Subject: Tray for 3.5-inch hot-swap drives

Hello,

We build rack servers and need a hot-swap tray that carries one 3.5-inch SAS or SATA drive, about 200,000 a year. Technicians change drives from the cold aisle with the server running, with one hand and no tools.

Our bays are fixed. Each opening is 107 mm wide and 27.2 mm high, at a pitch of 109 mm. The right wall is 2 mm thick and starts 164.4 mm ahead of the seated drive's connector end. At mid-height it has a cutout 20 mm high and 12 mm long, beginning 4.1 mm behind the wall's front edge. You may push on either edge. The drive's centreline lies 52.5 mm from this wall. The backplane has two lights, health and activity, 2 mm from the left wall and 19 and 16 mm above the floor. Both must show at the front. The connector's height can follow your tray.

Drives follow SFF-8301: 101.6 x 147 x 26.1 mm. Side screws may enter by 3.5 mm at most.

The contacts engage over the last 3 mm and can need 100 N either way. The hand should need no more than 20 N, but people will shove with 30 N, and nothing may bend. Release should take 8 N at most, and the handle should then come out 20 mm by itself. Closed, nothing may stand more than 8 mm ahead of the bay. The empty tray may weigh 140 g.

The drive gives off 10 W. Our fans draw 0.6 l/s through each bay, front to rear; keep the air in the front below 1.5 m/s. To hold in radio noise, no opening in the front's metal may be longer than 5 mm, and the metal must touch the bay above and below before the connector mates. Plastics should be V-0, small parts by agreement.

We aim at €5 a tray, assembled. A sheet-metal shop will build it, on a line without welding or painting.

Regards

The designer's answer:

**What the bay leaves over**

The drive is 26.1 mm high in a 27.2 mm opening, so 1.1 mm remains for whatever lies under it. Sheet of 0.8 mm leaves 0.3 mm free. Sheet of 1.0 mm would leave only 0.1 mm.

Across the bay, the drive leaves 1.7 mm at the right and 3.7 mm at the left, where the lights are.

The hard loads come from the connector and the hand: 100 N to mate or unmate, and a 30 N shove on a jammed tray.

**Carrier, drive-in and lights**

| Question | Option | Result at the brief's limits |
|---|---|---|
| Carrier | Full steel pan | 103 x 147 x 0.8 mm weighs 95 g before rails and front; 140 g is out of reach |
| | **Two rails and a front** | about 120 g |
| Driving home | Plain handle | 100 N on the fingers |
| | Lever over half the width, 32 mm arm | 100 x 8.2 / 32 = 26 N |
| | **Lever with a 65 mm arm** | 100 x 8.2 / 65 = 13 N |
| Lights | LED board in the tray | board, contacts and wiring, all out of €5 |
| | **Two light pipes** | two mouldings, no current in the tray |

The lever hinges at the right and latches at the left. The release button and the symbols take the remaining 28 mm of the face.

**Pulling in and pushing out**

Two claws on the lever sit 8.3 mm from the hinge. With the lever open at 50° they lie inside the tray's width. As it closes they swing through the right rail into the cutout. From 37° they push on its front edge and draw the tray in by 5 mm.

On opening, the lever's heel meets the front of the bay wall at about 26° and pushes the tray out by 3.5 mm. This takes 100 x 9.2 / 65 = 14 N.

A 30 N shove at 37° gives 30 x 65 / 7.3 = 267 N at the claws. I size for 140 N on each. At a claw's root, 5.1 mm from the tip, that is about 53 MPa. PC-ABS would be at its yield, so the lever's frame is cast zinc. A moulded body fills it and forms the face.

The hinge pin passes through two feet folded from the right rail, so the force reaches the rail directly. It crosses two necks 4 mm wide behind the claws' slots. The pin also takes the hand's 30 N, so each neck bears about 150 N. Acting 2.9 mm off the neck's middle, this gives 435 / (0.8 x 4² / 6) = 204 MPa in bending. DX51D has no guaranteed yield strength, so the order must fix a minimum above this, or the rail must change to a grade such as S250GD, with 250 MPa.

**Holding the lever and letting it go**

The button moves rearward, but the hook must move sideways. A rocking catch on an upright pin turns one into the other.

- The hook overlaps the lever's lip by 1.2 mm and sits 8.3 mm ahead of the pin. The button pushes 14.8 mm to the side of it, so the lip is free after about 2 mm of the 3 mm travel.
- The catch spring, at 1.3 N/mm, is then squeezed 4.4 mm. 5.7 N x 9 / 14.8 = 3.5 N at the button, about 4 N with friction.
- The lip's edge is bevelled to a 0.4 mm land, so the hook cannot easily hang on it half closed.
- A torsion spring on the hinge pin gives about 75 Nmm shut and 28 Nmm open. It swings the lever out until the heel touches the bay; the free end has then moved about 30 mm.

**Earthing and air through one front**

The cross member is a channel open to the front. It joins the rails and holds latch and hinge.

Contact with the bay needs springs. A 6 mm finger of the 0.8 mm sheet, pressed 0.47 mm, would see 1.5 x 210,000 x 0.8 x 0.47 / 6² = 3,300 MPa. So a separate shield of 0.12 mm spring strip wraps the channel, with eight fingers above and eight below. Each presses with about 0.6 N, at 0.6 x 6 / (5.6 x 0.12² / 6) = 270 MPa.

Windows in the channel's flanges, for the fingers to give in, would be 6.4 mm wide, over your 5 mm. So the fingers' tips turn down by only 35° and end 1.0 mm above the flange. Pressed 0.47 mm, a finger lowers its tip by about 0.47 x 1.4 = 0.66 mm, and the flange stays whole beneath it. Only the housing's barbs have a window in each flange, 4.2 x 3 mm.

The channel's web has 57 hexagonal holes, 3.7 mm across flats and 4.3 mm across corners, with 6.0 cm² open. The lever's windows narrow to 5.8 cm², which sets the speed: 0.6 l/s / 5.8 cm² = 1.0 m/s.

**Seating the drive**

Narrow ledges carry the drive. Dimples 0.5 mm high, 102 mm apart, seat the four screws and keep the drive's lower edges off most of the ledges' bends. The drive's base lies 0.8 mm above the bay floor, which sets the connector's height. The left rail steps out by 2 mm above the ledges and takes the light pipes beside the drive.

**Pieces at 200,000 a year**

Without welding or paint, the frame is coated steel and riveted. The volume carries progressive dies and moulds, which serves the €5.

| Piece | Material | Process | What it asks of the shape |
|---|---|---|---|
| Rails, cross member | galvanised steel DX51D, 0.8 mm | progressive die | one thickness, inside bends of 0.8 mm |
| EMI shield | stainless 301, 0.12 mm | progressive die | fingers cut free before arching |
| Lever frame | zinc, nickel plated | die casting, then drilling | 1° draft |
| Lever body, housing, button, vent wall | PC-ABS V-0 | moulding | even walls, cored from behind |
| Catch | acetal | moulding | parted at mid-height |
| Light pipes, status face | polycarbonate, clear and smoked | moulding, polished cavity | gentle bends |
| Hinge pin, 8 rivets | C10C steel | cold heading | small heads, tails spread in place |
| Lever and catch springs | stainless 301 | coiling | preload when fitted |
| Label | polyester | die cutting | rounded corners |

Bought: the 2 x 20 catch pin, three 2.2 x 8 tapping screws, one M1.6 x 5 screw, and four countersunk 6-32 x 5/32 drive screws.

**Building it up**

1. Slide the right rail onto the cross member and rivet its wall to the tab.
2. Stake the light pipes to the left rail, add the label, fit the rail and rivet all the feet.
3. Slide on the shield from behind. Fit the vent wall with one screw.
4. Load the housing with status face, button, catch, pin and spring. Snap it into the channel and drive two screws.
5. Stake the lever body into its frame and add the M1.6 screw.
6. Hold the lever spring on a dummy pin, bring up the lever, push the hinge pin through and roll its tail over.
7. Pack the drive screws loose.

**Check against the brief**

| Target | Verdict |
|---|---|
| Opening 107 x 27.2 mm | met: 106.6 mm over the rails, 27.0 mm to the top of the front; only the fingers are taller, and they give |
| Pitch 109 mm | not yet shown: the swinging claws clear the next tray's rail by 0.5 mm, but side play of 0.2 mm in each tray leaves 0.1 mm; the tolerances must be added up, and the claws shortened if they need more |
| Screws 3.5 mm deep at most | met: of the 5/32 screw's 3.97 mm, 0.45 mm of head and 0.8 mm of sheet stay outside, so it enters by 2.7 mm and holds by about three turns; 0.8 mm is left for the tolerances of screw, sheet and countersink, where a 3/16 screw would leave nothing; the length may make it a special order |
| 100 N with 20 N by hand | met by calculation, about 14 N either way; friction to be tested |
| 30 N shove, nothing bends | open until the right rail's steel has a guaranteed yield strength, then to be tested; necks and hinge pin are the places to watch |
| One hand, no tools | met in layout: press the button, then pull the lever |
| Release 8 N at most | about 4 N by calculation; to be tested |
| Handle out 20 mm | about 30 mm by geometry; to be tested for friction |
| 8 mm ahead of the bay | met: 6.4 mm, at the button |
| Air below 1.5 m/s | met: 1.0 m/s as a mean in the windows |
| Metal openings up to 5 mm | met in the vents, 4.3 mm, and in the flanges, 4.8 mm across the corners of the barbs' windows; missed at the web's ends, where the slot for the light pipes is about 9 x 2.2 mm and those beside the right tab nearly 6 x 2 mm, and in the right rail's nose, where the claws' slots are 9.6 x 3.1 mm; missed also between front and bay, where the gaps are 5.4 mm long between fingers and about 11 and 13 mm beyond the end ones, and run on down both sides, 27 mm high and 0.2 mm wide, where no spring touches the bay |
| Contact before mating | met: the fingers touch about 10 mm before home |
| Both lights at the front | met in layout; brightness to be tested |
| V-0 plastics | PC-ABS pieces met; the acetal catch and the polyester label need your agreement, and the polycarbonate grade is still to be set |
| 140 g | about 120 g estimated; to be weighed |
| €5 | not costed; served by light pipes, die-made parts and standard screws |
| No welding or painting | met |

Before release, the openings at the web's ends must come down to 5 mm. That takes metal that touches the rails, since a gap of even 0.2 mm would join the pieces of a slot again. The seam of that width, which runs down from the light pipes' slot between web and left rail, needs the same. Still to be worked out is how such contacts fit between the light pipes, which lie 0.6 mm apart, and beside the right tab, where the claws swing past. The model does not have them yet. Nor does it have the closer fingers, out to the bay's sides, and the spring contacts down both sides that must shorten the gaps between front and bay to 5 mm. The claws need their slots to swing through: may these stay, as they face the larger cutout in your bay's wall?

Open before release: the cam is rigid, so the bay must have no hard stop short of home. Can you confirm that it has none? The connector's wipe must take up the tolerance, which has still to be worked out.

Trade-offs I accept:
- One vent cell at the hinge stays shut, because the lever spring's leg bears there.
- On a bench the empty tray rests partly on its lower fingers.

design.py (build123d, millimetres) builds the pieces and their assembly, and ends with product, the parts list, where each made piece names the folder of its shop programs. Its other words: bodies: what moves as one, the first standing still; joins: how the copies of a body hold; joints: a tree, each at 0 in the pose drawn; after: joints that move first; holds_by: the pair that keeps a setting, or hand, or load; flexible: thin and springy; stops: copies that meet at the end of a range; followers: pushed along until they touch; springs: their two ends; order: each copy with the way it comes from, and how far; show: about six seconds of the product at work; set: formed after fitting; beside: lies by the product; part_of: the larger machine; yearly: how many are made in a year; spec: the ratings, loads, sizes and flows of such a product; tools: tool points with their payload. Part 1 of 2:

FILE: design.py
"""Hot-swap tray for one 3.5-inch drive. x across, y to the rear from the back of the cross member.
Rails and light pipes are drawn from the rails' undersides, the pieces of the front from its middle height, the lever shut."""
from math import asin, atan, cos, degrees, hypot, radians, sin, tan

from build123d import *


MID = 13.6  # middle of the front above the rails' undersides
CHANNEL_H, CHANNEL_D = 12.35, 11  # the front's channel: half its height, depth
SHEET, BEND_R, CORNER = 0.8, 0.8, 0.5
DRAFT, PLAY = 1, 0.2

# Rails: drive 3.5 bay to SFF-8301, 6-32 side holes. Dimples, 102 apart, seat the screws and keep the drive's edges off the ledges' bends
DRIVE_ROOM, SEAT_H, SEAT_D, DRIVE_HOLE, DRIVE_SINK = 102, 0.5, 5.4, 3.7, 4.6
INSIDE = DRIVE_ROOM / 2 + SEAT_H  # half the width between the rails
RAIL_END, RAIL_TAIL, RAIL_FOOT, LEDGE_W = 150, 147, 2.2, 3.9
DRIVE_HOLES = [(RAIL_END - 28.5 - pitch, SHEET + 6.35) for pitch in (0, 101.6)]
BUMPS, BUMP_D = [(82, 7.6), (98, 7.6)], 2.5  # as high as the dimples: they steady the rail's middle on the drive
RIGHT_TOP, RIGHT_LEDGES = 20, [(5, 58), (64, 131), (137, 148)]
LEFT_TOP, LEFT_TIP, LEFT_LEDGES = 21.5, 14.4, [(14, 25), (127, 138)]
STEP, STEP_Z, STEP_ANGLE = 2, 11.9, 60  # the left rail steps out to seat the light pipes
STEP_TOP = STEP_Z + STEP / tan(radians(STEP_ANGLE))
LABEL_Y, LABEL_Z, LABEL_W, LABEL_H, LABEL_T = 80, 12.5, 13, 12, 0.1

# Each rail's nose has two feet, folded in and riveted inside the channel's flanges; the hinge pin goes through the right pair too
FOOT_H, FOOT_BACK, LEFT_FOOT_X, RIGHT_FOOT_X = CHANNEL_H - SHEET, -1.7, 43.8, 41.5
NECK_X, NECK_END = 49.7, 2.2  # the right feet run on past the web, narrow
CLAW_SLOT_END, NECK_TOP_R, NECK_LOW_R, NECK_LOW_Z = -1.4, 3.5, 2, 5.7  # the necks behind the claws' slots carry the cam's force
FOLD_H = FOOT_H - SHEET - BEND_R
LEFT_RIVETS, RIGHT_RIVET = [(48.2, -4.3), (46.4, -8.4)], (48, -4.3)  # from the middle outward
FOOT_RIVETS = [*[(-x, y) for x, y in LEFT_RIVETS], RIGHT_RIVET]
TAB_RIVETS = [(-4.3, MID - 2.2), (-4.3, MID + 2.2)]
RIVET_D, RIVET_HOLE, RIVET_SINK, RIVET_TAIL_D, RIVET_TAIL_H = 1.6, 1.8, 2.8, 2.8, 0.6  # staked pegs share the rivets' countersink

# Cross member and shield
CHANNEL_LEFT, WEB_LEFT, CHANNEL_RIGHT, PIPE_GAP_TOP = -53.5, PLAY - INSIDE, NECK_X - PLAY, 8.4
TAB_H = 5  # half the height of the tab at the web's right end
EAR_FRONT, EAR_BACK, EAR_ROOT, EAR_STOP = -12, -2.2, 43.5, 48.7  # the flanges' ears stop the open lever
FOIL, FOIL_D = 0.12, 10.7
FINGERS = [-40.25 + 11 * k for k in range(8)]
# The fingers' slits run round the bend and down the web to FINGER_SLIT, so each springs from there: 1.3 N and 560 MPa a mm.
# They stand 0.5 below the rails and 0.8 above the drive; a flat mouth 27.2 high presses each row in by 0.5, and the tips stay clear of the flanges
FINGER_W, FINGER_H, FINGER_R, FINGER_UP, FINGER_DOWN, FINGER_TAIL = 5.6, 1.6, 2.5, 20, 35, 1.5
FINGER_ROOT, FINGER_GAP, FINGER_FRONT, FINGER_SLIT = -1.2, 0.5, -9.3, 10.2
FINGER_APEX = FINGER_H + (FINGER_R + FOIL / 2) * (cos(radians(FINGER_DOWN - FINGER_UP) / 2) / cos(radians(FINGER_DOWN + FINGER_UP) / 2) - 1)
WINDOW_BACK, BARB_Y, BARB_SLOT = -3.2, -6.2, (-7, -5.6)
# The only window in each flange: a barb catches in it, between the first two fingers. Under the fingers the flanges stay whole
BARB_WINDOW = (sum(FINGERS[:2]) / 2 - 2.1, sum(FINGERS[:2]) / 2 + 2.1, BARB_Y, WINDOW_BACK)
LANCE_X, LANCE_Y, LANCE_L, LANCE_W, LANCE_UP = -49, -5.5, 2.8, 1.2, 12

# Vent wall
VENT_LEFT, VENT_RIGHT, VENT_H, VENT_T = -43.5, 34, 10.6, 1.1
VENT_FACE = -SHEET - VENT_T
HEX_AF, HEX_PITCH, HEX_ROW, HEX_X, HEX_FIELD = 3.7, 4.8, 4.15, -12.5, 9.1
VENTS = [(HEX_X + HEX_PITCH * (k + row % 2 / 2), row * HEX_ROW) for row in range(-2, 3) for k in range(9)]
# Past the vent wall, cross member and shield are pierced on to the hinge; one cell (column, row) stays shut under the lever spring's leg
HINGE_HEX_X, LEG_CELL = 36.6, (0, 1)
VENTS += [(HINGE_HEX_X + HEX_PITCH * (k + row % 2 / 2), row * HEX_ROW) for row in range(-2, 3) for k in range(3 - row % 2) if (k, row) != LEG_CELL]
HOUSING_SCREWS, VENT_SCREW = [(-23.4, -7.9), (-23.4, 7.9)], (31, 0)
SCREWS, SCREW_HOLE, SCREW_PILOT = [*HOUSING_SCREWS, VENT_SCREW], 2.5, 1.8

# Button housing, status face and button
FACE, BEZEL_H, SHOULDER, FRONT_WALL = -20, 13.4, -11.3, -17  # BEZEL_H: half the height
HOUSING_LEFT, HOUSING_RIGHT, SLANT = CHANNEL_LEFT, -26, 30
TONGUE_LEFT, TONGUE_H = -43.2, 11.4
BARB_X, BARB_W, BARB_H, BARB_SLIT = sum(FINGERS[:2]) / 2, 4, 0.55, 1.2
REBATE_W, REBATE_D, DIVIDER, SHELL = 1, 1.5, 1.4, 2
BRACKET_RIGHT, BRACKET_Z, BRACKET_T = (-10.4, -15.5), 5.8, 3.6  # BRACKET_RIGHT: lower, upper
STATUS_X, STATUS_W, STATUS_H, STATUS_T = -48.2, 7.4, 19.8, 1.2
BUTTON_LEFT, BUTTON_RIGHT, BUTTON_H, BUTTON_FACE, BUTTON_WALL = -41.3, -26.3, 9, -20.8, 1.3
BUTTON_TRAVEL, BUTTON_LUG, BUTTON_LUG_W, BUTTON_SLOT = 3, 1, 1.3, -13.8
BUTTON_X, BUTTON_BACK = (BUTTON_LEFT + BUTTON_RIGHT) / 2, VENT_FACE - BUTTON_TRAVEL  # a deep cup, guided over 13.6, that bottoms on the vent wall

# Catch: the hook lets go of the lip after 2 of the button's travel, at 4 N
CATCH_X, CATCH_Y, CATCH_H, CATCH_SWING = -19, -5.5, 5.6, 14
CATCH_PIN, CATCH_PIN_L, CATCH_PIN_SEAT, CATCH_PIN_Z = 2, 20, 2.1, -8.7  # it stands in a blind hole, and the upper flange shuts it in
ARM_FRONT, ARM_BACK, ARM_END = -11.5, -9.5, -35.5
LIP_X, LIP_FRONT, LIP_BACK, LIP_LAND, HOOK_GRIP, HOOK_LAND, HOOK_NOSE = -19.8, -13.8, -12, 0.4, 1.2, 0.3, -17
SPRING_X, SPRING_OD, SPRING_WIRE, SPRING_POST_H = -28, 5, 0.5, 2.2
SPRING_L = VENT_FACE - ARM_BACK
# On the vent wall (x, diameter, height, taper): the spring's seat, the catch's stop and a screw boss
VENT_POSTS = [(SPRING_X, 3.4, SPRING_POST_H, 10 * DRAFT), (BUTTON_X, 2.2, 3.8, DRAFT), (VENT_SCREW[0], 4.6, 6.4, DRAFT)]

# Light pipes: each is staked at three places, passes between the web's end and the rail, and ends in a funnel of the housing
PIPE_W, PIPE_H, PIPE_Z, PIPE_PITCH, PIPE_BEND_R = STEP, 2.4, 19, 3, 10
PIPE_X = -INSIDE - PIPE_W / 2
LAMP_X, LAMP_Z, LAMP_Y, LAMP_FLOOR, LAMP_FUNNEL = -48.6, PIPE_Z - MID, FACE + STATUS_T + 0.4, -16.5, 1
PIPE_PLAN = [(PIPE_X, RAIL_END), (PIPE_X, -2.5), (LAMP_X, -8.5), (LAMP_X, LAMP_Y)]
PIPE_FOOT = (126.5, 131.5, 13.7)  # the lower pipe stands on the rail's step
HEALTH_PEGS, ACTIVITY_PEGS = ([(last - 45 * k, z) for k in range(3)] for last, z in ((135, PIPE_Z), (129, PIPE_Z - PIPE_PITCH)))

# Lever. Latched, it lies flush, OPEN degrees from its open stop; pressed, it goes OVER degrees further, so that the hook drops in
PIVOT_X, PIVOT_Y, OPEN, OVER = 45.2, -8.3, 50, 0.4
PIN_D, PIN_TAIL, PIN_BORE, PIN_HEAD_D, PIN_HEAD_H, PIN_SET_D, PIN_SET_H, PIN_PLAY = 2.5, 2, 1.3, 4.7, 0.8, 3.2, 0.35, 0.1
PIN_HOLES = [(1, PIN_D + PIN_PLAY), (-1, PIN_TAIL + PIN_PLAY)]  # above and below; the pin's shoulder stands on the lower foot
LEVER_LEFT, PLATE_T, STOP_PAD = -25.5, 1.9, (-9, -5)
LEVER_RIGHT, HEEL = 45.7, (49.1, -17)
MARKS, MARK_D, MARK_DEPTH = [(-18.5, -15.7), (39, -15.7)], 5.6, 0.25
BAR_LEFT, LIP_RIGHT = 30.8, -15.5
# From 37 degrees the claws' round tips bear squarely on the edge of a cutout in the bay's wall, and draw the tray in by 5 at 8:1;
# the heel pushes it out by 3.5. The bay is the server maker's own
CLAW_Z, CLAW_T, CLAW_PLAY, CLAW_TIP, CLAW_TIP_R = 5.6, 2.4, 0.35, (PIVOT_X + 8.2, PIVOT_Y - 1.3), 0.7
WINDOW_LEFT, WINDOW_RIGHT, WINDOW_H, WINDOW_SLOPE, BODY_BACK, BODY_WALL = -16.8, 31.8, 8.5, 4.5, -11.8, 1.5
MULLIONS, MULLION_FRONT = (2.4, 15.4), -16
BEVEL_H, BEVEL_D = 1.6, 0.6  # along the body's face, beside each plate
PAD_X, PAD, PAD_SEAT, PAD_BORE = 38.6, 10.4, -16.5, 3.8
BODY_PEGS, NOSE_END = [(-18.2, -8.6), (-18.2, 8.6)], -9.5
COIL_WIRE, COIL_R, COIL_TURNS, COIL_PITCH, COIL_LEG = 0.9, 2.1, 8, 1.1, 9

SPARE_SCREWS = [(81 + k, -5 + 33 * k) for k in range(4)]


def shut(x, y):
    """Where a point of the open lever lies when the lever is shut."""
    p = Vector(x - PIVOT_X, y - PIVOT_Y).rotate(Axis.Z, -OPEN)
    return PIVOT_X + p.X, PIVOT_Y + p.Y


def slant(x, y):
    """The point at depth y on the slanted seam that starts at x on the face."""
    return x + (y - FACE) * tan(radians(SLANT)), y


def outline(corners, mode=Mode.ADD):
    """A polygon in the open sketch; a third number rounds that corner."""
    face = Face(Wire.make_polygon([c[:2] for c in corners]))
    for x, y, *radius in corners:
        if radius:
            face = face.fillet_2d(radius[0], [face.vertices().sort_by_distance((x, y))[0]])
    add(face, mode=mode)


def rectangle(x0, x1, y0, y1, *radius):
    return [(x0, y0, *radius), (x1, y0, *radius), (x1, y1, *radius), (x0, y1, *radius)]


def across(y):
    """The plane at depth y, seen from the front."""
    return Plane.XZ.offset(-y)


def panel(y, *corners):
    """A rectangle (x0, x1, z0, z1, radius) at depth y."""
    with BuildSketch(across(y)) as sketch:
        outline(rectangle(*corners))
    return sketch.sketch


def band(plane, points, width, radius):
    """A strip of even width along a centre line with rounded bends."""
    with BuildSketch(plane) as sketch:
        with BuildLine():
            FilletPolyline(points, radius=radius)
        trace(line_width=width)
    return sketch.sketch


def hexagon(x, z):
    """A vent hole; the field's edge cuts those of the outer rows short."""
    r, half = HEX_AF / 2 / cos(radians(30)), HEX_AF / 2
    corners = [(x + half, z - r / 2), (x + half, z + r / 2), (x, z + r), (x - half, z + r / 2), (x - half, z - r / 2), (x, z - r)]
    return [(u, max(-HEX_FIELD, min(HEX_FIELD, v))) for u, v in corners if abs(v) < HEX_FIELD + r / 2]


def web_holes(screws):
    with BuildSketch(across(0)) as sketch:
        add([Face(Wire.make_polygon(hexagon(*vent))) for vent in VENTS])
        with Locations(screws):
            Circle(SCREW_HOLE / 2)
    return sketch.sketch


def sunk_holes(plane, places, hole, sink, depth=2 * SHEET):
    with Locations([plane * Pos(place) for place in places]):
        CounterSinkHole(hole / 2, sink / 2, depth=depth, counter_sink_angle=90)


def peg(length):
    """A peg along z, as staked flush into its countersink."""
    with BuildPart() as part:
        with BuildSketch(Plane.XZ):
            outline([(0, 0), (RIVET_D / 2, 0), (RIVET_D / 2, length - (RIVET_SINK - RIVET_D) / 2), (RIVET_SINK / 2, length), (0, length)])
        revolve(axis=Axis.Z)
    return part.part


# Side views of the rails (y, z), from the lower foot round the tail to the upper one. A ledge runs down to z = 0, where it turns in under the drive.
def ledges(spans):
    return [corner for a, b in spans for corner in [(a, RAIL_FOOT, CORNER), (a, 0), (b, 0), (b, RAIL_FOOT, CORNER)]]


def claw_slot(side):
    z0, z1 = (MID + side * (CLAW_Z + CLAW_T / 2) + way * (CLAW_T / 2 + CLAW_PLAY) for way in (-1, 1))
    return [(-CHANNEL_D, z1, CORNER), (CLAW_SLOT_END, z1, 1), (CLAW_SLOT_END, z0, 1), (-CHANNEL_D, z0, CORNER)]


RELIEF_Z = MID - FOLD_H + 2 * CORNER
RIGHT_SIDE = [(NECK_END, NECK_LOW_Z, NECK_LOW_R), (RIGHT_LEDGES[0][0], NECK_LOW_Z, CORNER), *ledges(RIGHT_LEDGES)[1:], (RAIL_TAIL, 8, 3), (RAIL_END, 16, 3),
              (RAIL_END, RIGHT_TOP, 1), (NECK_END, RIGHT_TOP, NECK_TOP_R)]
LEFT_SIDE = [(FOOT_BACK, RELIEF_Z, CORNER), (0, RELIEF_Z, CORNER), (2, RAIL_FOOT, 1), *ledges(LEFT_LEDGES), (RAIL_TAIL, RAIL_FOOT, 2), (RAIL_TAIL, LEFT_TIP, CORNER),
             (RAIL_END, LEFT_TIP, CORNER), (RAIL_END, 20.2, 1), (137, LEFT_TOP, 10), (FOOT_BACK, LEFT_TOP, CORNER)]
CLAW_SLOTS = [*claw_slot(1), *claw_slot(-1)]
# The feet from above (x outward, y), from the front
LEFT_FOOT = [(LEFT_FOOT_X, -CHANNEL_D, CORNER), (LEFT_FOOT_X, FOOT_BACK, CORNER)]
RIGHT_FOOT = [(RIGHT_FOOT_X, -CHANNEL_D, CORNER), (RIGHT_FOOT_X, FOOT_BACK, CORNER), (NECK_X, FOOT_BACK, CORNER), (NECK_X, NECK_END, CORNER)]


def foot(side, wall, plan, rivets):
    """The upper or lower foot of a rail whose inner face is at x = wall."""
    x, z = wall + SHEET / 2, MID + side * (FOOT_H - SHEET / 2)
    with BuildPart() as part:
        extrude(band(Plane.XZ, [(x, MID + side * (FOLD_H - PLAY)), (x, z), (0, z)], SHEET, BEND_R + SHEET / 2), CHANNEL_D, both=True)
        with BuildSketch():
            outline([(2 * INSIDE, plan[-1][1]), *reversed(plan), (2 * INSIDE, plan[0][1])])
            with Locations(rivets):
                Circle(RIVET_HOLE / 2, mode=Mode.SUBTRACT)
        extrude(amount=2 * MID, mode=Mode.INTERSECT)
    return part.part


def emboss(places, d):
    for x, mode in (INSIDE, Mode.ADD), (INSIDE + SHEET, Mode.SUBTRACT):
        with Locations([Pos(x - SEAT_H / 2, *place) * Rot(Y=-90) for place in places]):
            Cone(d / 2 + SEAT_H, d / 2, SEAT_H, mode=mode)


def rail_wall(upper, side_view, nose=()):
    """A rail without its feet, on the right. upper: the middle line of its section above the ledge."""
    low, high, back = MID - FOLD_H, MID + FOLD_H, side_view[0][0]
    with BuildPart() as wall:
        section = [(INSIDE + SHEET - LEDGE_W, SHEET / 2), (INSIDE + SHEET / 2, SHEET / 2), *upper]
        extrude(band(Plane.XZ, section, SHEET, BEND_R + SHEET / 2), RAIL_END, both=True)
        with BuildSketch(Plane.YZ):
            outline([(-CHANNEL_D, low), (back, low), *side_view, (back, high), (-CHANNEL_D, high), *nose])
        extrude(amount=2 * INSIDE, mode=Mode.INTERSECT)
        emboss(DRIVE_HOLES, SEAT_D)
        sunk_holes(Plane.YZ.offset(INSIDE + SHEET - SEAT_H), DRIVE_HOLES, DRIVE_HOLE, DRIVE_SINK)
    return wall.part


def pin_holes(mid=0):
    for side, d in PIN_HOLES:
        with Locations((PIVOT_X, PIVOT_Y, mid + side * FOOT_H)):
            Cylinder(d / 2, 4 * SHEET, mode=Mode.SUBTRACT)


def make_right_rail():
    with BuildPart() as rail:
        add(rail_wall([(INSIDE + SHEET / 2, 2 * MID)], RIGHT_SIDE, CLAW_SLOTS))
        add([foot(side, INSIDE, RIGHT_FOOT, [RIGHT_RIVET]) for side in (1, -1)])
        emboss(BUMPS, BUMP_D)
        sunk_holes(Plane.YZ.offset(INSIDE + SHEET), TAB_RIVETS, RIVET_HOLE, RIVET_SINK)
        pin_holes(MID)
    return rail.part


def make_left_rail():
    x = INSIDE + SHEET / 2
    with BuildPart() as rail:
        add(rail_wall([(x, STEP_Z), (x + STEP, STEP_TOP), (x + STEP, 2 * MID)], LEFT_SIDE))
        add([foot(1, INSIDE + STEP, LEFT_FOOT, LEFT_RIVETS), foot(-1, INSIDE, LEFT_FOOT, LEFT_RIVETS)])
        sunk_holes(Plane.YZ.offset(INSIDE + STEP + SHEET), HEALTH_PEGS + ACTIVITY_PEGS, RIVET_HOLE, RIVET_SINK)
        mirror(about=Plane.YZ, mode=Mode.REPLACE)
    return rail.part


def channel(back, half_height, depth, thickness):
    """The U of cross member and shield, with the gap at its left end that the rail and its light pipes pass."""
    y, z = back - thickness / 2, half_height - thickness / 2
    with BuildPart() as part:
        section = band(Plane.YZ.offset(CHANNEL_LEFT), [(-depth, -z), (y, -z), (y, z), (-depth, z)], thickness, BEND_R + thickness / 2)
        extrude(section, CHANNEL_RIGHT - CHANNEL_LEFT, dir=(1, 0, 0))
        extrude(panel(0, 2 * CHANNEL_LEFT, WEB_LEFT, -2 * MID, PIPE_GAP_TOP, CORNER), 2 * depth, both=True, mode=Mode.SUBTRACT)
        fillet(part.edges().filter_by(Axis.Z).group_by(Axis.Y)[0], CORNER)
        extrude(web_holes(SCREWS), 2 * SHEET, both=True, mode=Mode.SUBTRACT)
    return part.part


EAR = [(EAR_ROOT, -CHANNEL_D), (EAR_STOP, EAR_FRONT), (INSIDE, EAR_FRONT, CORNER), (INSIDE, EAR_BACK, CORNER)]


def make_cross_member():
    x, y = INSIDE - SHEET / 2, -SHEET / 2
    with BuildPart() as member:
        add(channel(0, CHANNEL_H, CHANNEL_D, SHEET))
        with BuildSketch(Plane.XY.offset(FOOT_H), Plane.XY.offset(-CHANNEL_H)):
            outline([*EAR, (EAR_ROOT, EAR_BACK)])
        extrude(amount=SHEET)
        with BuildSketch():
            outline(rectangle(*BARB_WINDOW, CORNER))
        extrude(amount=MID, both=True, mode=Mode.SUBTRACT)
        extrude(band(Plane.XY, [(CHANNEL_RIGHT, y), (x, y), (x, -CHANNEL_D)], SHEET, BEND_R + SHEET / 2), TAB_H, both=True)
        with Locations([Pos(x, u, v - MID) * Rot(Y=90) for u, v in TAB_RIVETS]):
            Cylinder(RIVET_HOLE / 2, 2 * SHEET, mode=Mode.SUBTRACT)
        sunk_holes(Plane.XY.offset(CHANNEL_H), FOOT_RIVETS, RIVET_HOLE, RIVET_SINK)
        sunk_holes(Plane.YX.offset(CHANNEL_H), [place[::-1] for place in FOOT_RIVETS], RIVET_HOLE, RIVET_SINK)
        pin_holes()
    return member.part

def make_shield():
    z, root_r, start = CHANNEL_H + FOIL / 2, BEND_R + FOIL / 2, -BEND_R - FOIL
    apex = Vector(FINGER_ROOT - FINGER_APEX / tan(radians(FINGER_UP)), z + FINGER_APEX)
    arch = [(start, z), (FINGER_ROOT, z), apex, apex + Vector(-FINGER_TAIL, 0).rotate(Axis.Z, FINGER_DOWN)]
    lance = [(LANCE_X + FINGER_GAP, z), (LANCE_X, z), Vector(LANCE_X, z) + Vector(-LANCE_L, 0).rotate(Axis.Z, -LANCE_UP)]
    with BuildPart() as fingers:
        for x in FINGERS:
            extrude(band(Plane.YZ.offset(x), arch, FOIL, [root_r, FINGER_R + FOIL / 2]), FINGER_W / 2, both=True)
        mirror(about=Plane.XY)
    with BuildPart() as shield:
        add(channel(FOIL, CHANNEL_H + FOIL, FOIL_D, FOIL))
        with BuildSketch(Plane.XY.offset(FINGER_SLIT), Plane.XY.offset(-MID)):
            for x in FINGERS:
                outline(rectangle(x - FINGER_W / 2 - FINGER_GAP, x + FINGER_W / 2 + FINGER_GAP, FINGER_FRONT, SHEET))
                outline(rectangle(x - FINGER_W / 2, x + FINGER_W / 2, start, SHEET), Mode.SUBTRACT)
            outline(rectangle(*FINGERS[:2], *BARB_SLOT))
        extrude(amount=MID - FINGER_SLIT, mode=Mode.SUBTRACT)
        with Locations((LANCE_X - LANCE_L / 2, LANCE_Y, z)):
            Box(LANCE_L + 2 * FINGER_GAP, LANCE_W + 2 * FINGER_GAP, SHEET, mode=Mode.SUBTRACT)
        add(fingers.part)
        extrude(band(across(LANCE_Y), lance, FOIL, root_r), LANCE_W / 2, both=True)
        pin_holes()
    return shield.part


def make_vent_wall():
    with BuildPart() as wall:
        extrude(panel(-SHEET, VENT_LEFT, VENT_RIGHT, -VENT_H, VENT_H, 1), VENT_T)
        for x, d, height, taper in VENT_POSTS:
            with BuildSketch(across(VENT_FACE)):
                with Locations((x, 0)):
                    Circle(d / 2)
            extrude(amount=height, taper=taper)
        fillet(wall.faces().filter_by(Axis.Y).sort_by(SortBy.AREA)[-2].inner_wires().edges(), 0.3)
        extrude(web_holes(HOUSING_SCREWS), -VENT_FACE, mode=Mode.SUBTRACT)
        with Locations(across(-SHEET) * Pos(VENT_SCREW)):
            Cylinder(SCREW_PILOT / 2, 2 * CHANNEL_D, mode=Mode.SUBTRACT)
    return wall.part


def housing_outside():
    with BuildPart() as block:
        inset = (SHOULDER - FACE) * tan(radians(DRAFT))
        loft([panel(SHOULDER, HOUSING_LEFT, slant(HOUSING_RIGHT, SHOULDER)[0], -BEZEL_H, BEZEL_H),
              panel(FACE, HOUSING_LEFT + inset, HOUSING_RIGHT, inset - BEZEL_H, BEZEL_H - inset)], ruled=True)
        chamfer(block.edges().group_by(Axis.Y)[0].group_by(Axis.X)[1] + block.edges().group_by(Axis.Y)[0].group_by(Axis.X)[0], 0.4)
        extrude(panel(FACE, BUTTON_LEFT - REBATE_W, 0, -BUTTON_H - REBATE_W, BUTTON_H + REBATE_W, 1.5), -REBATE_D, taper=3 * DRAFT, mode=Mode.SUBTRACT)
        with BuildSketch(across(FACE)):
            with Locations((STATUS_X, 0)):
                RectangleRounded(STATUS_W + 2 * PLAY, STATUS_H + 4 * PLAY, 0.8)
        extrude(amount=-STATUS_T, mode=Mode.SUBTRACT)
    return block.part


def make_housing():
    depth, left, right, room = VENT_FACE - SHOULDER, BUTTON_LEFT - PLAY, BUTTON_RIGHT + PLAY, BUTTON_H + BUTTON_LUG + PLAY
    with BuildPart() as housing:
        add(housing_outside())
        with BuildSketch(across(SHOULDER)):  # the tongue that lies in the channel, with the catch's brackets
            outline(rectangle(TONGUE_LEFT, slant(HOUSING_RIGHT, SHOULDER)[0], -TONGUE_H, TONGUE_H))
            for side, end in zip((-1, 1), BRACKET_RIGHT):
                outline(rectangle(right, end, 0, side * (BRACKET_Z + BRACKET_T)))
        extrude(amount=-depth, taper=DRAFT / 2)
        # rooms of the button, of the catch and of the button's gate mark
        for x0, x1, h in (left, right, room), (right - 1, 0, BRACKET_Z), (left - 0.5, left + 1, 2):
            extrude(panel(FRONT_WALL, x0, x1, -h, h, CORNER), FRONT_WALL, taper=-DRAFT / 2, mode=Mode.SUBTRACT)
        for x in BARB_X - BARB_W / 2 - BARB_SLIT, BARB_X + BARB_W / 2:  # slits that free the barbs' arms
            extrude(panel(SHOULDER, x, x + BARB_SLIT, -MID, MID), -depth, taper=-DRAFT / 2, mode=Mode.SUBTRACT)
        extrude(panel(FRONT_WALL, left, right, -BUTTON_H - PLAY, BUTTON_H + PLAY, 1), FRONT_WALL - FACE, mode=Mode.SUBTRACT)
        with BuildPart(mode=Mode.SUBTRACT):  # a room for each light pipe, with the divider between them
            extrude(panel(SHOULDER, HOUSING_LEFT + SHELL, TONGUE_LEFT - PLAY, DIVIDER / 2, BEZEL_H - SHELL, 1), SHOULDER - LAMP_FLOOR, taper=DRAFT)
            w, h = PIPE_W / 2 + PLAY + LAMP_FUNNEL, PIPE_H / 2 + PLAY + LAMP_FUNNEL
            extrude(panel(LAMP_FLOOR, LAMP_X - w, LAMP_X + w, LAMP_Z - h, LAMP_Z + h), LAMP_FUNNEL, taper=45)
            with Locations((LAMP_X, LAMP_FLOOR, LAMP_Z)):
                Box(PIPE_W + 2 * PLAY, 2 * (LAMP_FLOOR - FACE), PIPE_H + 2 * PLAY)
            mirror(about=Plane.XY)
        with BuildPart():  # barbs
            with BuildSketch(Plane.YZ.offset(BARB_X)):
                y = BARB_Y + 1.5 * PLAY
                outline([(y, TONGUE_H - PLAY), (y, TONGUE_H + BARB_H), (y + 0.8, TONGUE_H + BARB_H), (WINDOW_BACK, TONGUE_H - PLAY)])
            extrude(amount=BARB_W / 2 - PLAY, both=True)
            mirror(about=Plane.XY)
        with BuildSketch(across(VENT_FACE)):
            with Locations(HOUSING_SCREWS):
                Circle(SCREW_PILOT / 2)
        extrude(amount=depth, taper=DRAFT / 2, mode=Mode.SUBTRACT)
        with Locations((CATCH_X, CATCH_Y, MID)):
            Hole(CATCH_PIN_SEAT / 2, MID - CATCH_PIN_Z)
    return housing.part


def make_status_face():
    with BuildPart() as face:
        with BuildSketch(Plane.XZ):
            RectangleRounded(STATUS_W, STATUS_H, 0.6)
        extrude(amount=STATUS_T, taper=3 * DRAFT)
    return face.part


def button_slot():
    """The catch's way in through the button's right wall."""
    return extrude(panel(BUTTON_SLOT, BUTTON_RIGHT - 2 * BUTTON_WALL, 0, -BRACKET_Z, BRACKET_Z), BUTTON_SLOT, taper=-3 * DRAFT, mode=Mode.PRIVATE)


def make_button():
    depth, w, lug = BUTTON_FACE - BUTTON_BACK, BUTTON_WALL, BUTTON_H + BUTTON_LUG
    with BuildPart() as button:
        extrude(panel(BUTTON_FACE, BUTTON_LEFT, BUTTON_RIGHT, -BUTTON_H, BUTTON_H, 1), depth, taper=-DRAFT / 2)
        chamfer(button.faces().sort_by(Axis.Y)[0].edges(), 0.3)
        for x in BUTTON_LEFT + 1.2, BUTTON_RIGHT - 1.2 - BUTTON_LUG_W:  # runners guide it, keep it in behind the front wall and leave the barbs room
            extrude(panel(FRONT_WALL, x, x + BUTTON_LUG_W, -lug, lug), FRONT_WALL - BUTTON_BACK, taper=-DRAFT / 2)
        extrude(panel(BUTTON_FACE + w, BUTTON_LEFT + w, BUTTON_RIGHT - w, w - BUTTON_H, BUTTON_H - w, 0.6), depth, taper=-DRAFT / 2, mode=Mode.SUBTRACT)
        fillet(button.edges(Select.LAST).group_by(Axis.Y)[0], 0.4)
        add(button_slot(), mode=Mode.SUBTRACT)
        # a rib across the middle pushes the catch over its whole height, so that a finger above or below the middle does not cock the button
        extrude(panel(ARM_FRONT, BUTTON_X - 0.5, BUTTON_X + 0.5, w / 2 - BUTTON_H, BUTTON_H - w / 2), ARM_FRONT - BUTTON_FACE - w, taper=-DRAFT / 2)
    return button.part


def make_catch():
    shank, hook, tip, hub = LIP_X - PLAY, LIP_FRONT, LIP_X + HOOK_GRIP, 2.7
    with BuildPart() as catch:
        with BuildSketch():
            outline([(ARM_END, ARM_FRONT), (shank - 2, ARM_FRONT, 0.5), (shank - 2, HOOK_NOSE, 0.5), (shank - 0.6, HOOK_NOSE, 0.5), (tip, hook - HOOK_LAND), (tip, hook),
                     (shank, hook), (shank, ARM_BACK - 0.7, 1), (CATCH_X + hub, CATCH_Y - hub + 0.4, 1.5), (CATCH_X + hub, CATCH_Y + hub, 2.6), (CATCH_X - hub, CATCH_Y + hub, 2.6),
                     (CATCH_X - hub, ARM_BACK, 0.8), (ARM_END, ARM_BACK)])
        extrude(amount=CATCH_H)
        with Locations((CATCH_X, CATCH_Y)):
            Hole((CATCH_PIN + PLAY) / 2)
        draft(catch.faces().filter_by(Plane.XY, reverse=True), Plane.XY, DRAFT / 2)
        mirror(about=Plane.XY)
        with BuildSketch(across(ARM_BACK - PLAY)):  # the spring's end coil grips this nub
            with Locations((SPRING_X, 0)):
                Circle(SPRING_OD / 2 - SPRING_WIRE + 0.04)
        extrude(amount=-SPRING_POST_H - PLAY, taper=5 * DRAFT)
    return catch.part


def make_catch_spring():
    with BuildPart() as spring:
        with BuildSketch():
            Circle(SPRING_OD / 2)
            Circle(SPRING_OD / 2 - SPRING_WIRE, mode=Mode.SUBTRACT)
        extrude(amount=SPRING_L)
    return spring.part


def light_pipe(side_view, pegs):
    with BuildPart() as pipe:
        extrude(band(Plane.XY, PIPE_PLAN, PIPE_W, PIPE_BEND_R), 2 * MID, dir=(0, 0, 1))
        extrude(side_view, 2 * INSIDE, both=True, mode=Mode.INTERSECT)
        with Locations([Pos(PIPE_X - PIPE_W / 2, *place) * Rot(Y=-90) for place in pegs]):
            add(peg(SHEET))
    return pipe.part


def make_health_pipe():
    with BuildSketch(Plane.YZ) as side:
        outline(rectangle(LAMP_Y, RAIL_END, PIPE_Z - PIPE_H / 2, PIPE_Z + PIPE_H / 2))
    return light_pipe(side.sketch, HEALTH_PEGS)


def make_activity_pipe():
    high, low = PIPE_Z - PIPE_PITCH, MID - LAMP_Z
    with BuildSketch(Plane.YZ) as side:
        add(band(Plane.XY, [(RAIL_END, high), (-4.5, high), (-12.5, low), (LAMP_Y, low)], PIPE_H, PIPE_BEND_R))
        outline(rectangle(*PIPE_FOOT, high, CORNER))
    return light_pipe(side.sketch, ACTIVITY_PEGS)


def make_label():
    with BuildPart() as label:
        with BuildSketch():
            RectangleRounded(LABEL_W, LABEL_H, 1)
        extrude(amount=LABEL_T)
    return label.part


# Open, the plates' shoulders lie on the flanges' ears. Pressed past flush, their pads meet the flanges far from the hinge.
SHOULDER_IN, SHOULDER_BAR, SHOULDER_OUT = (shut(x, EAR_FRONT) for x in (PIVOT_X + 1.2, PIVOT_X + 4.8, INSIDE + SHEET))
BAR_FRONT, BAR_BACK = SHOULDER_BAR[1], SHOULDER_IN[1]
STOP_Y = -CHANNEL_D - (PIVOT_X - STOP_PAD[0]) * tan(radians(OVER))
PLATE_BACK = [(LEVER_LEFT, FACE), slant(LEVER_LEFT, LIP_BACK), (STOP_PAD[0] - 0.8, LIP_BACK), *[(x, STOP_Y) for x in STOP_PAD], (STOP_PAD[1] + 1, BAR_BACK),
              SHOULDER_IN, SHOULDER_OUT, HEEL]
LIP_BEVEL, LIP_BEVEL_H = [(LIP_X, LIP_FRONT + LIP_LAND), (LIP_X + 0.8, LIP_BACK), (LIP_X, LIP_BACK)], CATCH_H + 0.8
HUB_CORNER = (PIVOT_X + 3.1, PIVOT_Y - 3.2)
BODY_CHAMFER = [(LEVER_RIGHT - 1, FACE), (HEEL[0] - 1.1, HEEL[1] - 0.9)]
PLATE_Z = BEZEL_H - PLATE_T


def wedge(y, z0, z1):
    """A slab that starts at depth y and thins toward the rear by the draft."""
    inset = -y * tan(radians(DRAFT))
    with BuildPart() as slab:
        with BuildSketch(Plane.YZ):
            outline([(y, z0), (0, z0 + inset), (0, z1 - inset), (y, z1)])
        extrude(amount=2 * INSIDE, both=True)
    return slab.part


def claw_plan():
    """Behind its round tip the claw's front is hollow, clear of the cutout's corner."""
    x, y = CLAW_TIP
    with BuildSketch() as claw:
        outline([(PIVOT_X, PIVOT_Y), HUB_CORNER, (x - 1.3, y + 0.2, 0.8), (x - CLAW_TIP_R * cos(radians(45)), y - CLAW_TIP_R * sin(radians(45))),
                 (x + CLAW_TIP_R * cos(radians(10)), y + CLAW_TIP_R * sin(radians(10))), (x + 0.2, y + 2.9, 2), (PIVOT_X + 5.5, PIVOT_Y + 2.8, 2), (PIVOT_X + 1, PIVOT_Y + 2.9)])
        with Locations(CLAW_TIP):
            Circle(CLAW_TIP_R)
    return claw.sketch


def hub_plan():
    with BuildSketch() as hub:
        outline([(PIVOT_X - 3.5, BAR_FRONT), SHOULDER_BAR, HUB_CORNER, (PIVOT_X + 3.1, PIVOT_Y + 3.1, 2.9), (PIVOT_X - 3.1, PIVOT_Y + 3.1, 2.9)])
    return hub.sketch


def make_lever_frame(drilled=True):
    with BuildPart() as frame:
        with BuildSketch():
            outline([*PLATE_BACK, (LEVER_RIGHT, FACE)])
        extrude(amount=BEZEL_H)
        chamfer(frame.edges().group_by(Axis.Z)[-1].sort_by(Axis.Y)[0], 0.3)
        add(wedge(FACE, -PLATE_Z, PLATE_Z + 0.15), mode=Mode.SUBTRACT)
        with BuildSketch(Plane.XY.offset(BEZEL_H)):
            with Locations(MARKS):
                Circle(MARK_D / 2)
                Circle(MARK_D / 2 - 0.6, mode=Mode.SUBTRACT)
        extrude(amount=-MARK_DEPTH, mode=Mode.SUBTRACT)
        with BuildSketch():  # the bar that joins the plates at the hinge
            outline([(BAR_LEFT + PLAY, BAR_FRONT), SHOULDER_BAR, SHOULDER_IN, (BAR_LEFT, BAR_BACK)])
        extrude(amount=BEZEL_H - 1)
        fillet(frame.edges().sort_by_distance((PAD_X, BAR_FRONT, PLATE_Z))[0], 0.3)
        with BuildSketch(across(LIP_BACK)):  # the lip that the catch holds
            wide = slant(LEVER_LEFT, LIP_BACK)[0]
            outline([(LIP_X, 0), (LIP_RIGHT, 0), (LIP_RIGHT, BEZEL_H - 1), (wide, BEZEL_H - 1), (wide, CATCH_H + 2), (LIP_X, CATCH_H + 1)])
        extrude(amount=LIP_BACK - LIP_FRONT)
        with BuildSketch():
            outline(LIP_BEVEL)
        extrude(amount=LIP_BEVEL_H, mode=Mode.SUBTRACT)
        for plan, top in (hub_plan(), FOOT_H - SHEET - 0.05), (claw_plan(), CLAW_Z + CLAW_T):
            with BuildPart():
                extrude(plan, BEZEL_H, dir=(0, 0, 1))
                add(wedge(BAR_FRONT, CLAW_Z, top), mode=Mode.INTERSECT)
        mirror(about=Plane.XY)
        sunk_holes(Plane.ZX.offset(LIP_BACK), [(z, x) for x, z in BODY_PEGS], RIVET_HOLE, RIVET_SINK, LIP_BACK - LIP_FRONT)
        if drilled:
            with Locations((PIVOT_X, PIVOT_Y)):
                Cylinder((PIN_D + PIN_PLAY) / 2, 2 * MID, mode=Mode.SUBTRACT)
            with Locations(across(BAR_FRONT) * Pos(PAD_X, 0)):
                Cylinder(1.6 / 2, 10, mode=Mode.SUBTRACT)  # M1.6
    return frame.part


def make_lever_body():
    seat, floor, room = BAR_FRONT, FACE + BODY_WALL, PLATE_Z - BODY_WALL
    left, right = WINDOW_LEFT - BODY_WALL, WINDOW_RIGHT + BODY_WALL
    with BuildPart() as body:
        with BuildSketch():
            outline([slant(LEVER_LEFT, FACE + BEVEL_D), (LEVER_LEFT + BEVEL_D, FACE), *BODY_CHAMFER, (HEEL[0] - 1.1, HEEL[1]), (SHOULDER_OUT[0], SHOULDER_OUT[1] - 0.4), (SHOULDER_BAR[0] - 0.4, seat),
                     (BAR_LEFT - PLAY, seat), (right - WINDOW_SLOPE, BODY_BACK), (left + WINDOW_SLOPE, BODY_BACK), (LIP_RIGHT + PLAY, LIP_FRONT), slant(LEVER_LEFT, LIP_FRONT)])
        extrude(amount=BEZEL_H, both=True)
        add(wedge(FACE, -PLATE_Z - 0.05, PLATE_Z + 0.05), mode=Mode.INTERSECT)
        with BuildSketch(Plane.YZ):
            outline([(FACE, PLATE_Z - BEVEL_H), (FACE + BEVEL_D, PLATE_Z), (FACE + BEVEL_D, BEZEL_H), (FACE, BEZEL_H)])
            mirror(about=Plane.XZ)
        extrude(amount=INSIDE, both=True, mode=Mode.SUBTRACT)
        with BuildSketch(Plane.YZ.offset(BAR_LEFT - PLAY)):  # chamfers that clear the fillets of the frame's bar
            with Locations((seat, PLATE_Z), (seat, -PLATE_Z)):
                RegularPolygon(0.4, 4)
        extrude(amount=SHOULDER_BAR[0] - BAR_LEFT + PLAY, mode=Mode.SUBTRACT)
        loft([panel(FACE, WINDOW_LEFT, WINDOW_RIGHT, -WINDOW_H, WINDOW_H),
              panel(BODY_BACK, WINDOW_LEFT + WINDOW_SLOPE, WINDOW_RIGHT - WINDOW_SLOPE, 0.3 - WINDOW_H, WINDOW_H - 0.3)], ruled=True, mode=Mode.SUBTRACT)
        with BuildSketch():
            for x in MULLIONS:
                outline([(x - 0.7, MULLION_FRONT, 0.4), (x + 0.7, MULLION_FRONT, 0.4), (x + 1, BODY_BACK), (x - 1, BODY_BACK)])
        extrude(amount=WINDOW_H, both=True)
        with BuildPart():  # two noses enter between the flanges and level the shut lever
            with BuildSketch(Plane.YZ.offset(STOP_PAD[0])):
                outline([(BODY_BACK, WINDOW_H + 1), (NOSE_END, WINDOW_H + 1.1), (NOSE_END, FOOT_H - 1), (NOSE_END - 1.2, FOOT_H - PLAY), (BODY_BACK, FOOT_H - 0.17)])
            extrude(amount=STOP_PAD[1] - STOP_PAD[0])
            mirror(about=Plane.XY)
        # both ends are cored from behind; the hook enters the left one
        loft([panel(floor, LEVER_LEFT, left + 0.6, 0.2 - room, room - 0.2, CORNER), panel(LIP_FRONT, LEVER_LEFT, LIP_RIGHT - PLAY, -room, room, CORNER)], ruled=True, mode=Mode.SUBTRACT)
        loft([panel(floor, right - 0.6, PIVOT_X - 1, 0.2 - room, room - 0.2, CORNER), panel(seat, BAR_LEFT + PLAY, PIVOT_X - 0.7, -room, room, CORNER)], ruled=True, mode=Mode.SUBTRACT)
        for places, d, y in (BODY_PEGS, 3, LIP_FRONT), ([(PAD_X, 0)], 5.8, seat):
            with BuildSketch(across(y)):
                with Locations(places):
                    Circle(d / 2)
            extrude(amount=y - floor, taper=-DRAFT)
        with Locations([Pos(x, LIP_FRONT, z) * Rot(X=-90) for x, z in BODY_PEGS]):
            add(peg(LIP_BACK - LIP_FRONT))
        extrude(panel(FACE, PAD_X - PAD / 2, PAD_X + PAD / 2, -PAD / 2, PAD / 2, 1), -0.3, mode=Mode.SUBTRACT)
        with BuildSketch(across(FACE)):
            with Locations((PAD_X, 0)):
                Circle(PAD_BORE / 2)
        extrude(amount=FACE - PAD_SEAT, taper=DRAFT, mode=Mode.SUBTRACT)
        with BuildSketch(across(PAD_SEAT)):  # a slot, since the pegs place the body
            with Locations((PAD_X, 0)):
                SlotOverall(2.3, 1.8)
        extrude(amount=PAD_SEAT - seat, mode=Mode.SUBTRACT)
    return body.part


def leg_angle(reach):
    """How far a leg of the lever spring leans to bear on a wall at this distance from the pin."""
    return degrees(asin((reach - COIL_WIRE / 2) / hypot(COIL_LEG, COIL_R)) - atan(COIL_R / COIL_LEG))


WEB_LEG, LEVER_LEG = leg_angle(-SHEET - PIVOT_Y), leg_angle(PIVOT_Y - BAR_BACK)
COIL_ANGLE = 360 * COIL_TURNS + 180 - OPEN - LEVER_LEG - WEB_LEG
COIL_H = COIL_PITCH * COIL_ANGLE / 360

def coil_path():
    """From the leg on the web, clockwise down round the pin, to the leg on the lever."""
    with BuildLine() as path:
        coil = Pos(0, 0, COIL_H / 2) * Rot(Z=90 - WEB_LEG) * Rot(X=180) * Helix(COIL_PITCH, COIL_H, COIL_R, mode=Mode.PRIVATE)
        Line(coil @ 0 + Vector(-COIL_LEG, 0).rotate(Axis.Z, -WEB_LEG), coil @ 0)
        add(coil)
        Line(coil @ 1, coil @ 1 + Vector(-COIL_LEG, 0).rotate(Axis.Z, OPEN + LEVER_LEG))
    return path.wire()


def make_lever_spring():
    path = coil_path()
    with BuildPart() as spring:
        with BuildSketch(Plane(path @ 0, z_dir=path % 0)):
            Circle(COIL_WIRE / 2)
        sweep(path=path, is_frenet=True)
    return spring.part


PIN_GRIP = 2 * (CHANNEL_H + FOIL)
PIN_SHOULDER = PIN_GRIP - FOIL - 2 * SHEET


def turned(profile):
    with BuildPart() as part:
        with BuildSketch(Plane.XZ):
            outline(profile)
        revolve(axis=Axis.Z)
    return part.part


PIN_PROFILE = [(0, PIN_HEAD_H), (PIN_HEAD_D / 2 - 0.4, PIN_HEAD_H), (PIN_HEAD_D / 2, PIN_HEAD_H - 0.3), (PIN_HEAD_D / 2, 0), (PIN_D / 2, 0), (PIN_D / 2, -PIN_SHOULDER), (PIN_TAIL / 2, -PIN_SHOULDER)]
PIN_FLOOR = [(PIN_BORE / 2, 0.2 - PIN_GRIP), (0, 0.4 - PIN_GRIP)]
RIVET_PROFILE = [(0, 0), (RIVET_SINK / 2, 0), (RIVET_D / 2, (RIVET_D - RIVET_SINK) / 2)]


def make_hinge_pin():  # the tail is hollow, and rolled over with little force
    end = -PIN_GRIP - PIN_SET_H
    return turned([*PIN_PROFILE, (PIN_TAIL / 2, -PIN_GRIP), (PIN_SET_D / 2, -PIN_GRIP), (PIN_SET_D / 2, end, 0.2), (PIN_BORE / 2, end, 0.3), *PIN_FLOOR])


def make_rivet():  # as set, swollen to fill its holes
    grip, end = -2 * SHEET, -2 * SHEET - RIVET_TAIL_H
    return turned([*RIVET_PROFILE[:2], (RIVET_HOLE / 2, (RIVET_HOLE - RIVET_SINK) / 2), (RIVET_HOLE / 2, grip), (RIVET_TAIL_D / 2, grip), (RIVET_TAIL_D / 2, end, 0.3), (0, end)])


def make_catch_pin():
    return turned([(0, 0), (CATCH_PIN / 2 - 0.2, 0), (CATCH_PIN / 2, 0.2), (CATCH_PIN / 2, CATCH_PIN_L - 0.2), (CATCH_PIN / 2 - 0.2, CATCH_PIN_L), (0, CATCH_PIN_L)])


def recessed(profile, top, width):
    """A screw with a cross recess in its head."""
    with BuildPart() as screw:
        add(turned(profile))
        with BuildSketch(Plane.XY.offset(top)):
            Rectangle(width, width / 4)
            Rectangle(width / 4, width)
        extrude(amount=-width / 2.5, mode=Mode.SUBTRACT)
    return screw.part


def make_front_screw():
    return recessed([(0, 1.8), (2.1, 1.8, 0.9), (2.1, 0), (1.1, 0), (1.1, -6.3), (0.2, -8), (0, -8)], 1.8, 2)


def make_pad_screw():
    return recessed([(0, 1.3), (1.6, 1.3, 0.7), (1.6, 0), (0.8, 0), (0.8, -4.8), (0.6, -5), (0, -5)], 1.3, 1.6)


def make_drive_screw():
    return recessed([(0, 0), (2.55, 0), (2.55, -0.2), (1.75, -1), (1.75, -3.57), (1.35, -3.97), (0, -3.97)], 0, 3)


if __name__ == "__main__":
    front = Pos(0, 0, MID)
    lever = Pos(PIVOT_X, PIVOT_Y, MID) * Rot(Z=OPEN) * Pos(-PIVOT_X, -PIVOT_Y)
    rivet, front_screw, drive_screw = make_rivet(), make_front_screw(), make_drive_screw()
    assembly = Compound(children=[
        front * make_cross_member(),  # Cross member-1
        front * make_shield(),  # EMI shield-1
        Pos() * make_right_rail(),  # Right rail-1
        Pos() * make_left_rail(),  # Left rail-1
        *[Pos(INSIDE + SHEET, y, z) * Rot(Y=90) * rivet for y, z in TAB_RIVETS],  # Rivet
        *[Pos(x, y, MID + CHANNEL_H) * rivet for x, y in FOOT_RIVETS],  # Rivet
        *[Pos(x, y, MID - CHANNEL_H) * Rot(X=180) * rivet for x, y in FOOT_RIVETS],  # Rivet
        Pos() * make_health_pipe(),  # Health light pipe-1
        Pos() * make_activity_pipe(),  # Activity light pipe-1
        Plane.YZ.location * Pos(LABEL_Y, LABEL_Z, -INSIDE) * make_label(),  # Label-1
        front * make_vent_wall(),  # Vent wall-1
        front * make_housing(),  # Button housing-1
        Pos(STATUS_X, FACE + STATUS_T, MID) * make_status_face(),  # Status face-1
        front * make_button(),  # Release button-1
        front * make_catch(),  # Catch-1
        Pos(CATCH_X, CATCH_Y, MID + CATCH_PIN_Z) * make_catch_pin(),  # Catch pin-1
        Pos(SPRING_X, VENT_FACE, MID) * Rot(X=90) * make_catch_spring(),  # Catch spring-1
        *[Pos(x, FOIL, MID + z) * Rot(X=-90) * front_screw for x, z in SCREWS],  # Front screw
        lever * make_lever_frame(),  # Lever frame-1
        lever * make_lever_body(),  # Lever body-1
        lever * Pos(PAD_X, PAD_SEAT) * Rot(X=90) * make_pad_screw(),  # Pad screw-1
        Pos(PIVOT_X, PIVOT_Y, MID) * make_lever_spring(),  # Lever spring-1
        Pos(PIVOT_X, PIVOT_Y, MID + PIN_GRIP / 2) * make_hinge_pin(),  # Hinge pin-1
        *[Pos(x, y) * Rot(X=180) * drive_screw for x, y in SPARE_SCREWS],  # Drive screw
    ])

STEEL, SPRING_STRIP, WIRE, RESIN, BLACK = "galvanised steel DX51D", "stainless spring steel 301", "cold-heading steel C10C", "PC-ABS V0", "#3a3a46 plastic"
PIVOT = Vector(PIVOT_X, PIVOT_Y, MID)
RIVETED = {"Cross member-1": (1, 2), "Left rail-1": (3, 4, 6, 7), "Right rail-1": (5, 8)}  # what each rivet's tail is spread on
product = {
    "name": "3.5-inch hot-swap drive tray",
    "yearly": 200000,
    "part_of": "rack server",
    "pieces": {
        "Cross member": {"folder": "cross_member", "material": STEEL, "finish": "zinc steel"},
        "EMI shield": {"folder": "emi_shield", "material": SPRING_STRIP, "finish": "stainless steel", "flexible": True},
        "Right rail": {"folder": "right_rail", "material": STEEL, "finish": "zinc steel"},
        "Left rail": {"folder": "left_rail", "material": STEEL, "finish": "zinc steel"},
        "Rivet": {"folder": "rivet", "material": WIRE, "finish": "zinc steel", "set": True},
        "Health light pipe": {"folder": "health_pipe", "material": "PC", "finish": "clear", "set": True},
        "Activity light pipe": {"folder": "activity_pipe", "material": "PC", "finish": "clear", "set": True},
        "Label": {"folder": "label", "material": "PET", "finish": "white plastic"},
        "Vent wall": {"folder": "vent_wall", "material": RESIN, "finish": BLACK},
        "Button housing": {"folder": "housing", "material": RESIN, "finish": BLACK},
        "Status face": {"folder": "status_face", "material": "PC", "finish": "#45454e plastic"},  # smoked, so that the lights shine through
        "Release button": {"folder": "button", "material": RESIN, "finish": BLACK},
        "Catch": {"folder": "catch", "material": "acetal (POM)", "finish": "#2c2c32 plastic"},
        "Catch pin": {"bought": "ISO2338 2x20"},
        "Catch spring": {"folder": "catch_spring", "material": SPRING_STRIP, "finish": "stainless steel"},
        "Front screw": {"bought": "TAPPING 2.2x8"},
        "Lever frame": {"folder": "lever_frame", "material": "zinc", "finish": "nickel"},  # alloy ZP3, nickel over copper
        "Lever body": {"folder": "lever_body", "material": RESIN, "finish": BLACK, "set": True},
        "Pad screw": {"bought": "ISO7045 M1.6x5", "finish": "blackened steel"},  # locked by a nylon patch
        "Lever spring": {"folder": "lever_spring", "material": SPRING_STRIP, "finish": "stainless steel", "flexible": True},
        "Hinge pin": {"folder": "hinge_pin", "material": WIRE, "finish": "zinc steel", "set": True},
        "Drive screw": {"bought": "countersunk trim-head screw 6-32 UNC x 5/32, cross recess", "material": "steel", "finish": "nickel", "grams": 0.25},
    },
    "bodies": {"frame": ["Cross member-1"], "lever": ["Lever frame-1", "Lever body-1", "Pad screw-1"], "button": ["Release button-1"], "catch": ["Catch-1"]},
    "joins": [*[[f"Rivet-{k}", piece, "stake"] for piece, rivets in RIVETED.items() for k in rivets],
              ["Hinge pin-1", "EMI shield-1", "stake"],
              ["Health light pipe-1", "Left rail-1", "stake"], ["Activity light pipe-1", "Left rail-1", "stake"], ["Label-1", "Left rail-1", "glue"],
              ["Status face-1", "Button housing-1", "glue"], ["Button housing-1", "Cross member-1", "snap"],
              ["Lever body-1", "Lever frame-1", "stake"]],
    "joints": [
        {"name": "button", "type": "slide", "on": "frame", "moves": "button", "at": [BUTTON_X, FRONT_WALL, MID], "axis": [0, 1, 0], "range": [0, BUTTON_TRAVEL]},
        {"name": "catch", "type": "hinge", "on": "frame", "moves": "catch", "at": [CATCH_X, CATCH_Y, MID], "axis": [0, 0, -1], "range": [0, CATCH_SWING]},
        {"name": "lever", "type": "hinge", "on": "frame", "moves": "lever", "at": PIVOT, "axis": [0, 0, -1], "range": [0, OPEN + OVER], "after": {"button": BUTTON_TRAVEL},
         "holds_by": ["Catch-1", "Lever frame-1"]},  # from open to shut; it also shuts without the button, by the hook's ramp
    ],
    "stops": [{"joint": "button", "at": 0, "between": ["Release button-1", "Button housing-1"]},
              {"joint": "button", "at": BUTTON_TRAVEL, "between": ["Release button-1", "Vent wall-1"]},
              {"joint": "catch", "at": CATCH_SWING, "between": ["Catch-1", "Vent wall-1"]},
              {"joint": "lever", "at": 0, "between": ["Lever frame-1", "Cross member-1"]},
              {"joint": "lever", "at": OPEN + OVER, "between": ["Lever frame-1", "Cross member-1"]}],
    "followers": [{"joint": "catch", "between": ["Catch-1", "Release button-1", "Lever frame-1"], "toward": -1}],
    "springs": [{"copy": "Catch spring-1", "from": ["frame", [SPRING_X, VENT_FACE, MID]], "to": ["catch", [SPRING_X, ARM_BACK, MID]]},
                {"copy": "Lever spring-1", "from": ["frame", PIVOT + coil_path() @ 0], "to": ["lever", PIVOT + coil_path() @ 1]}],
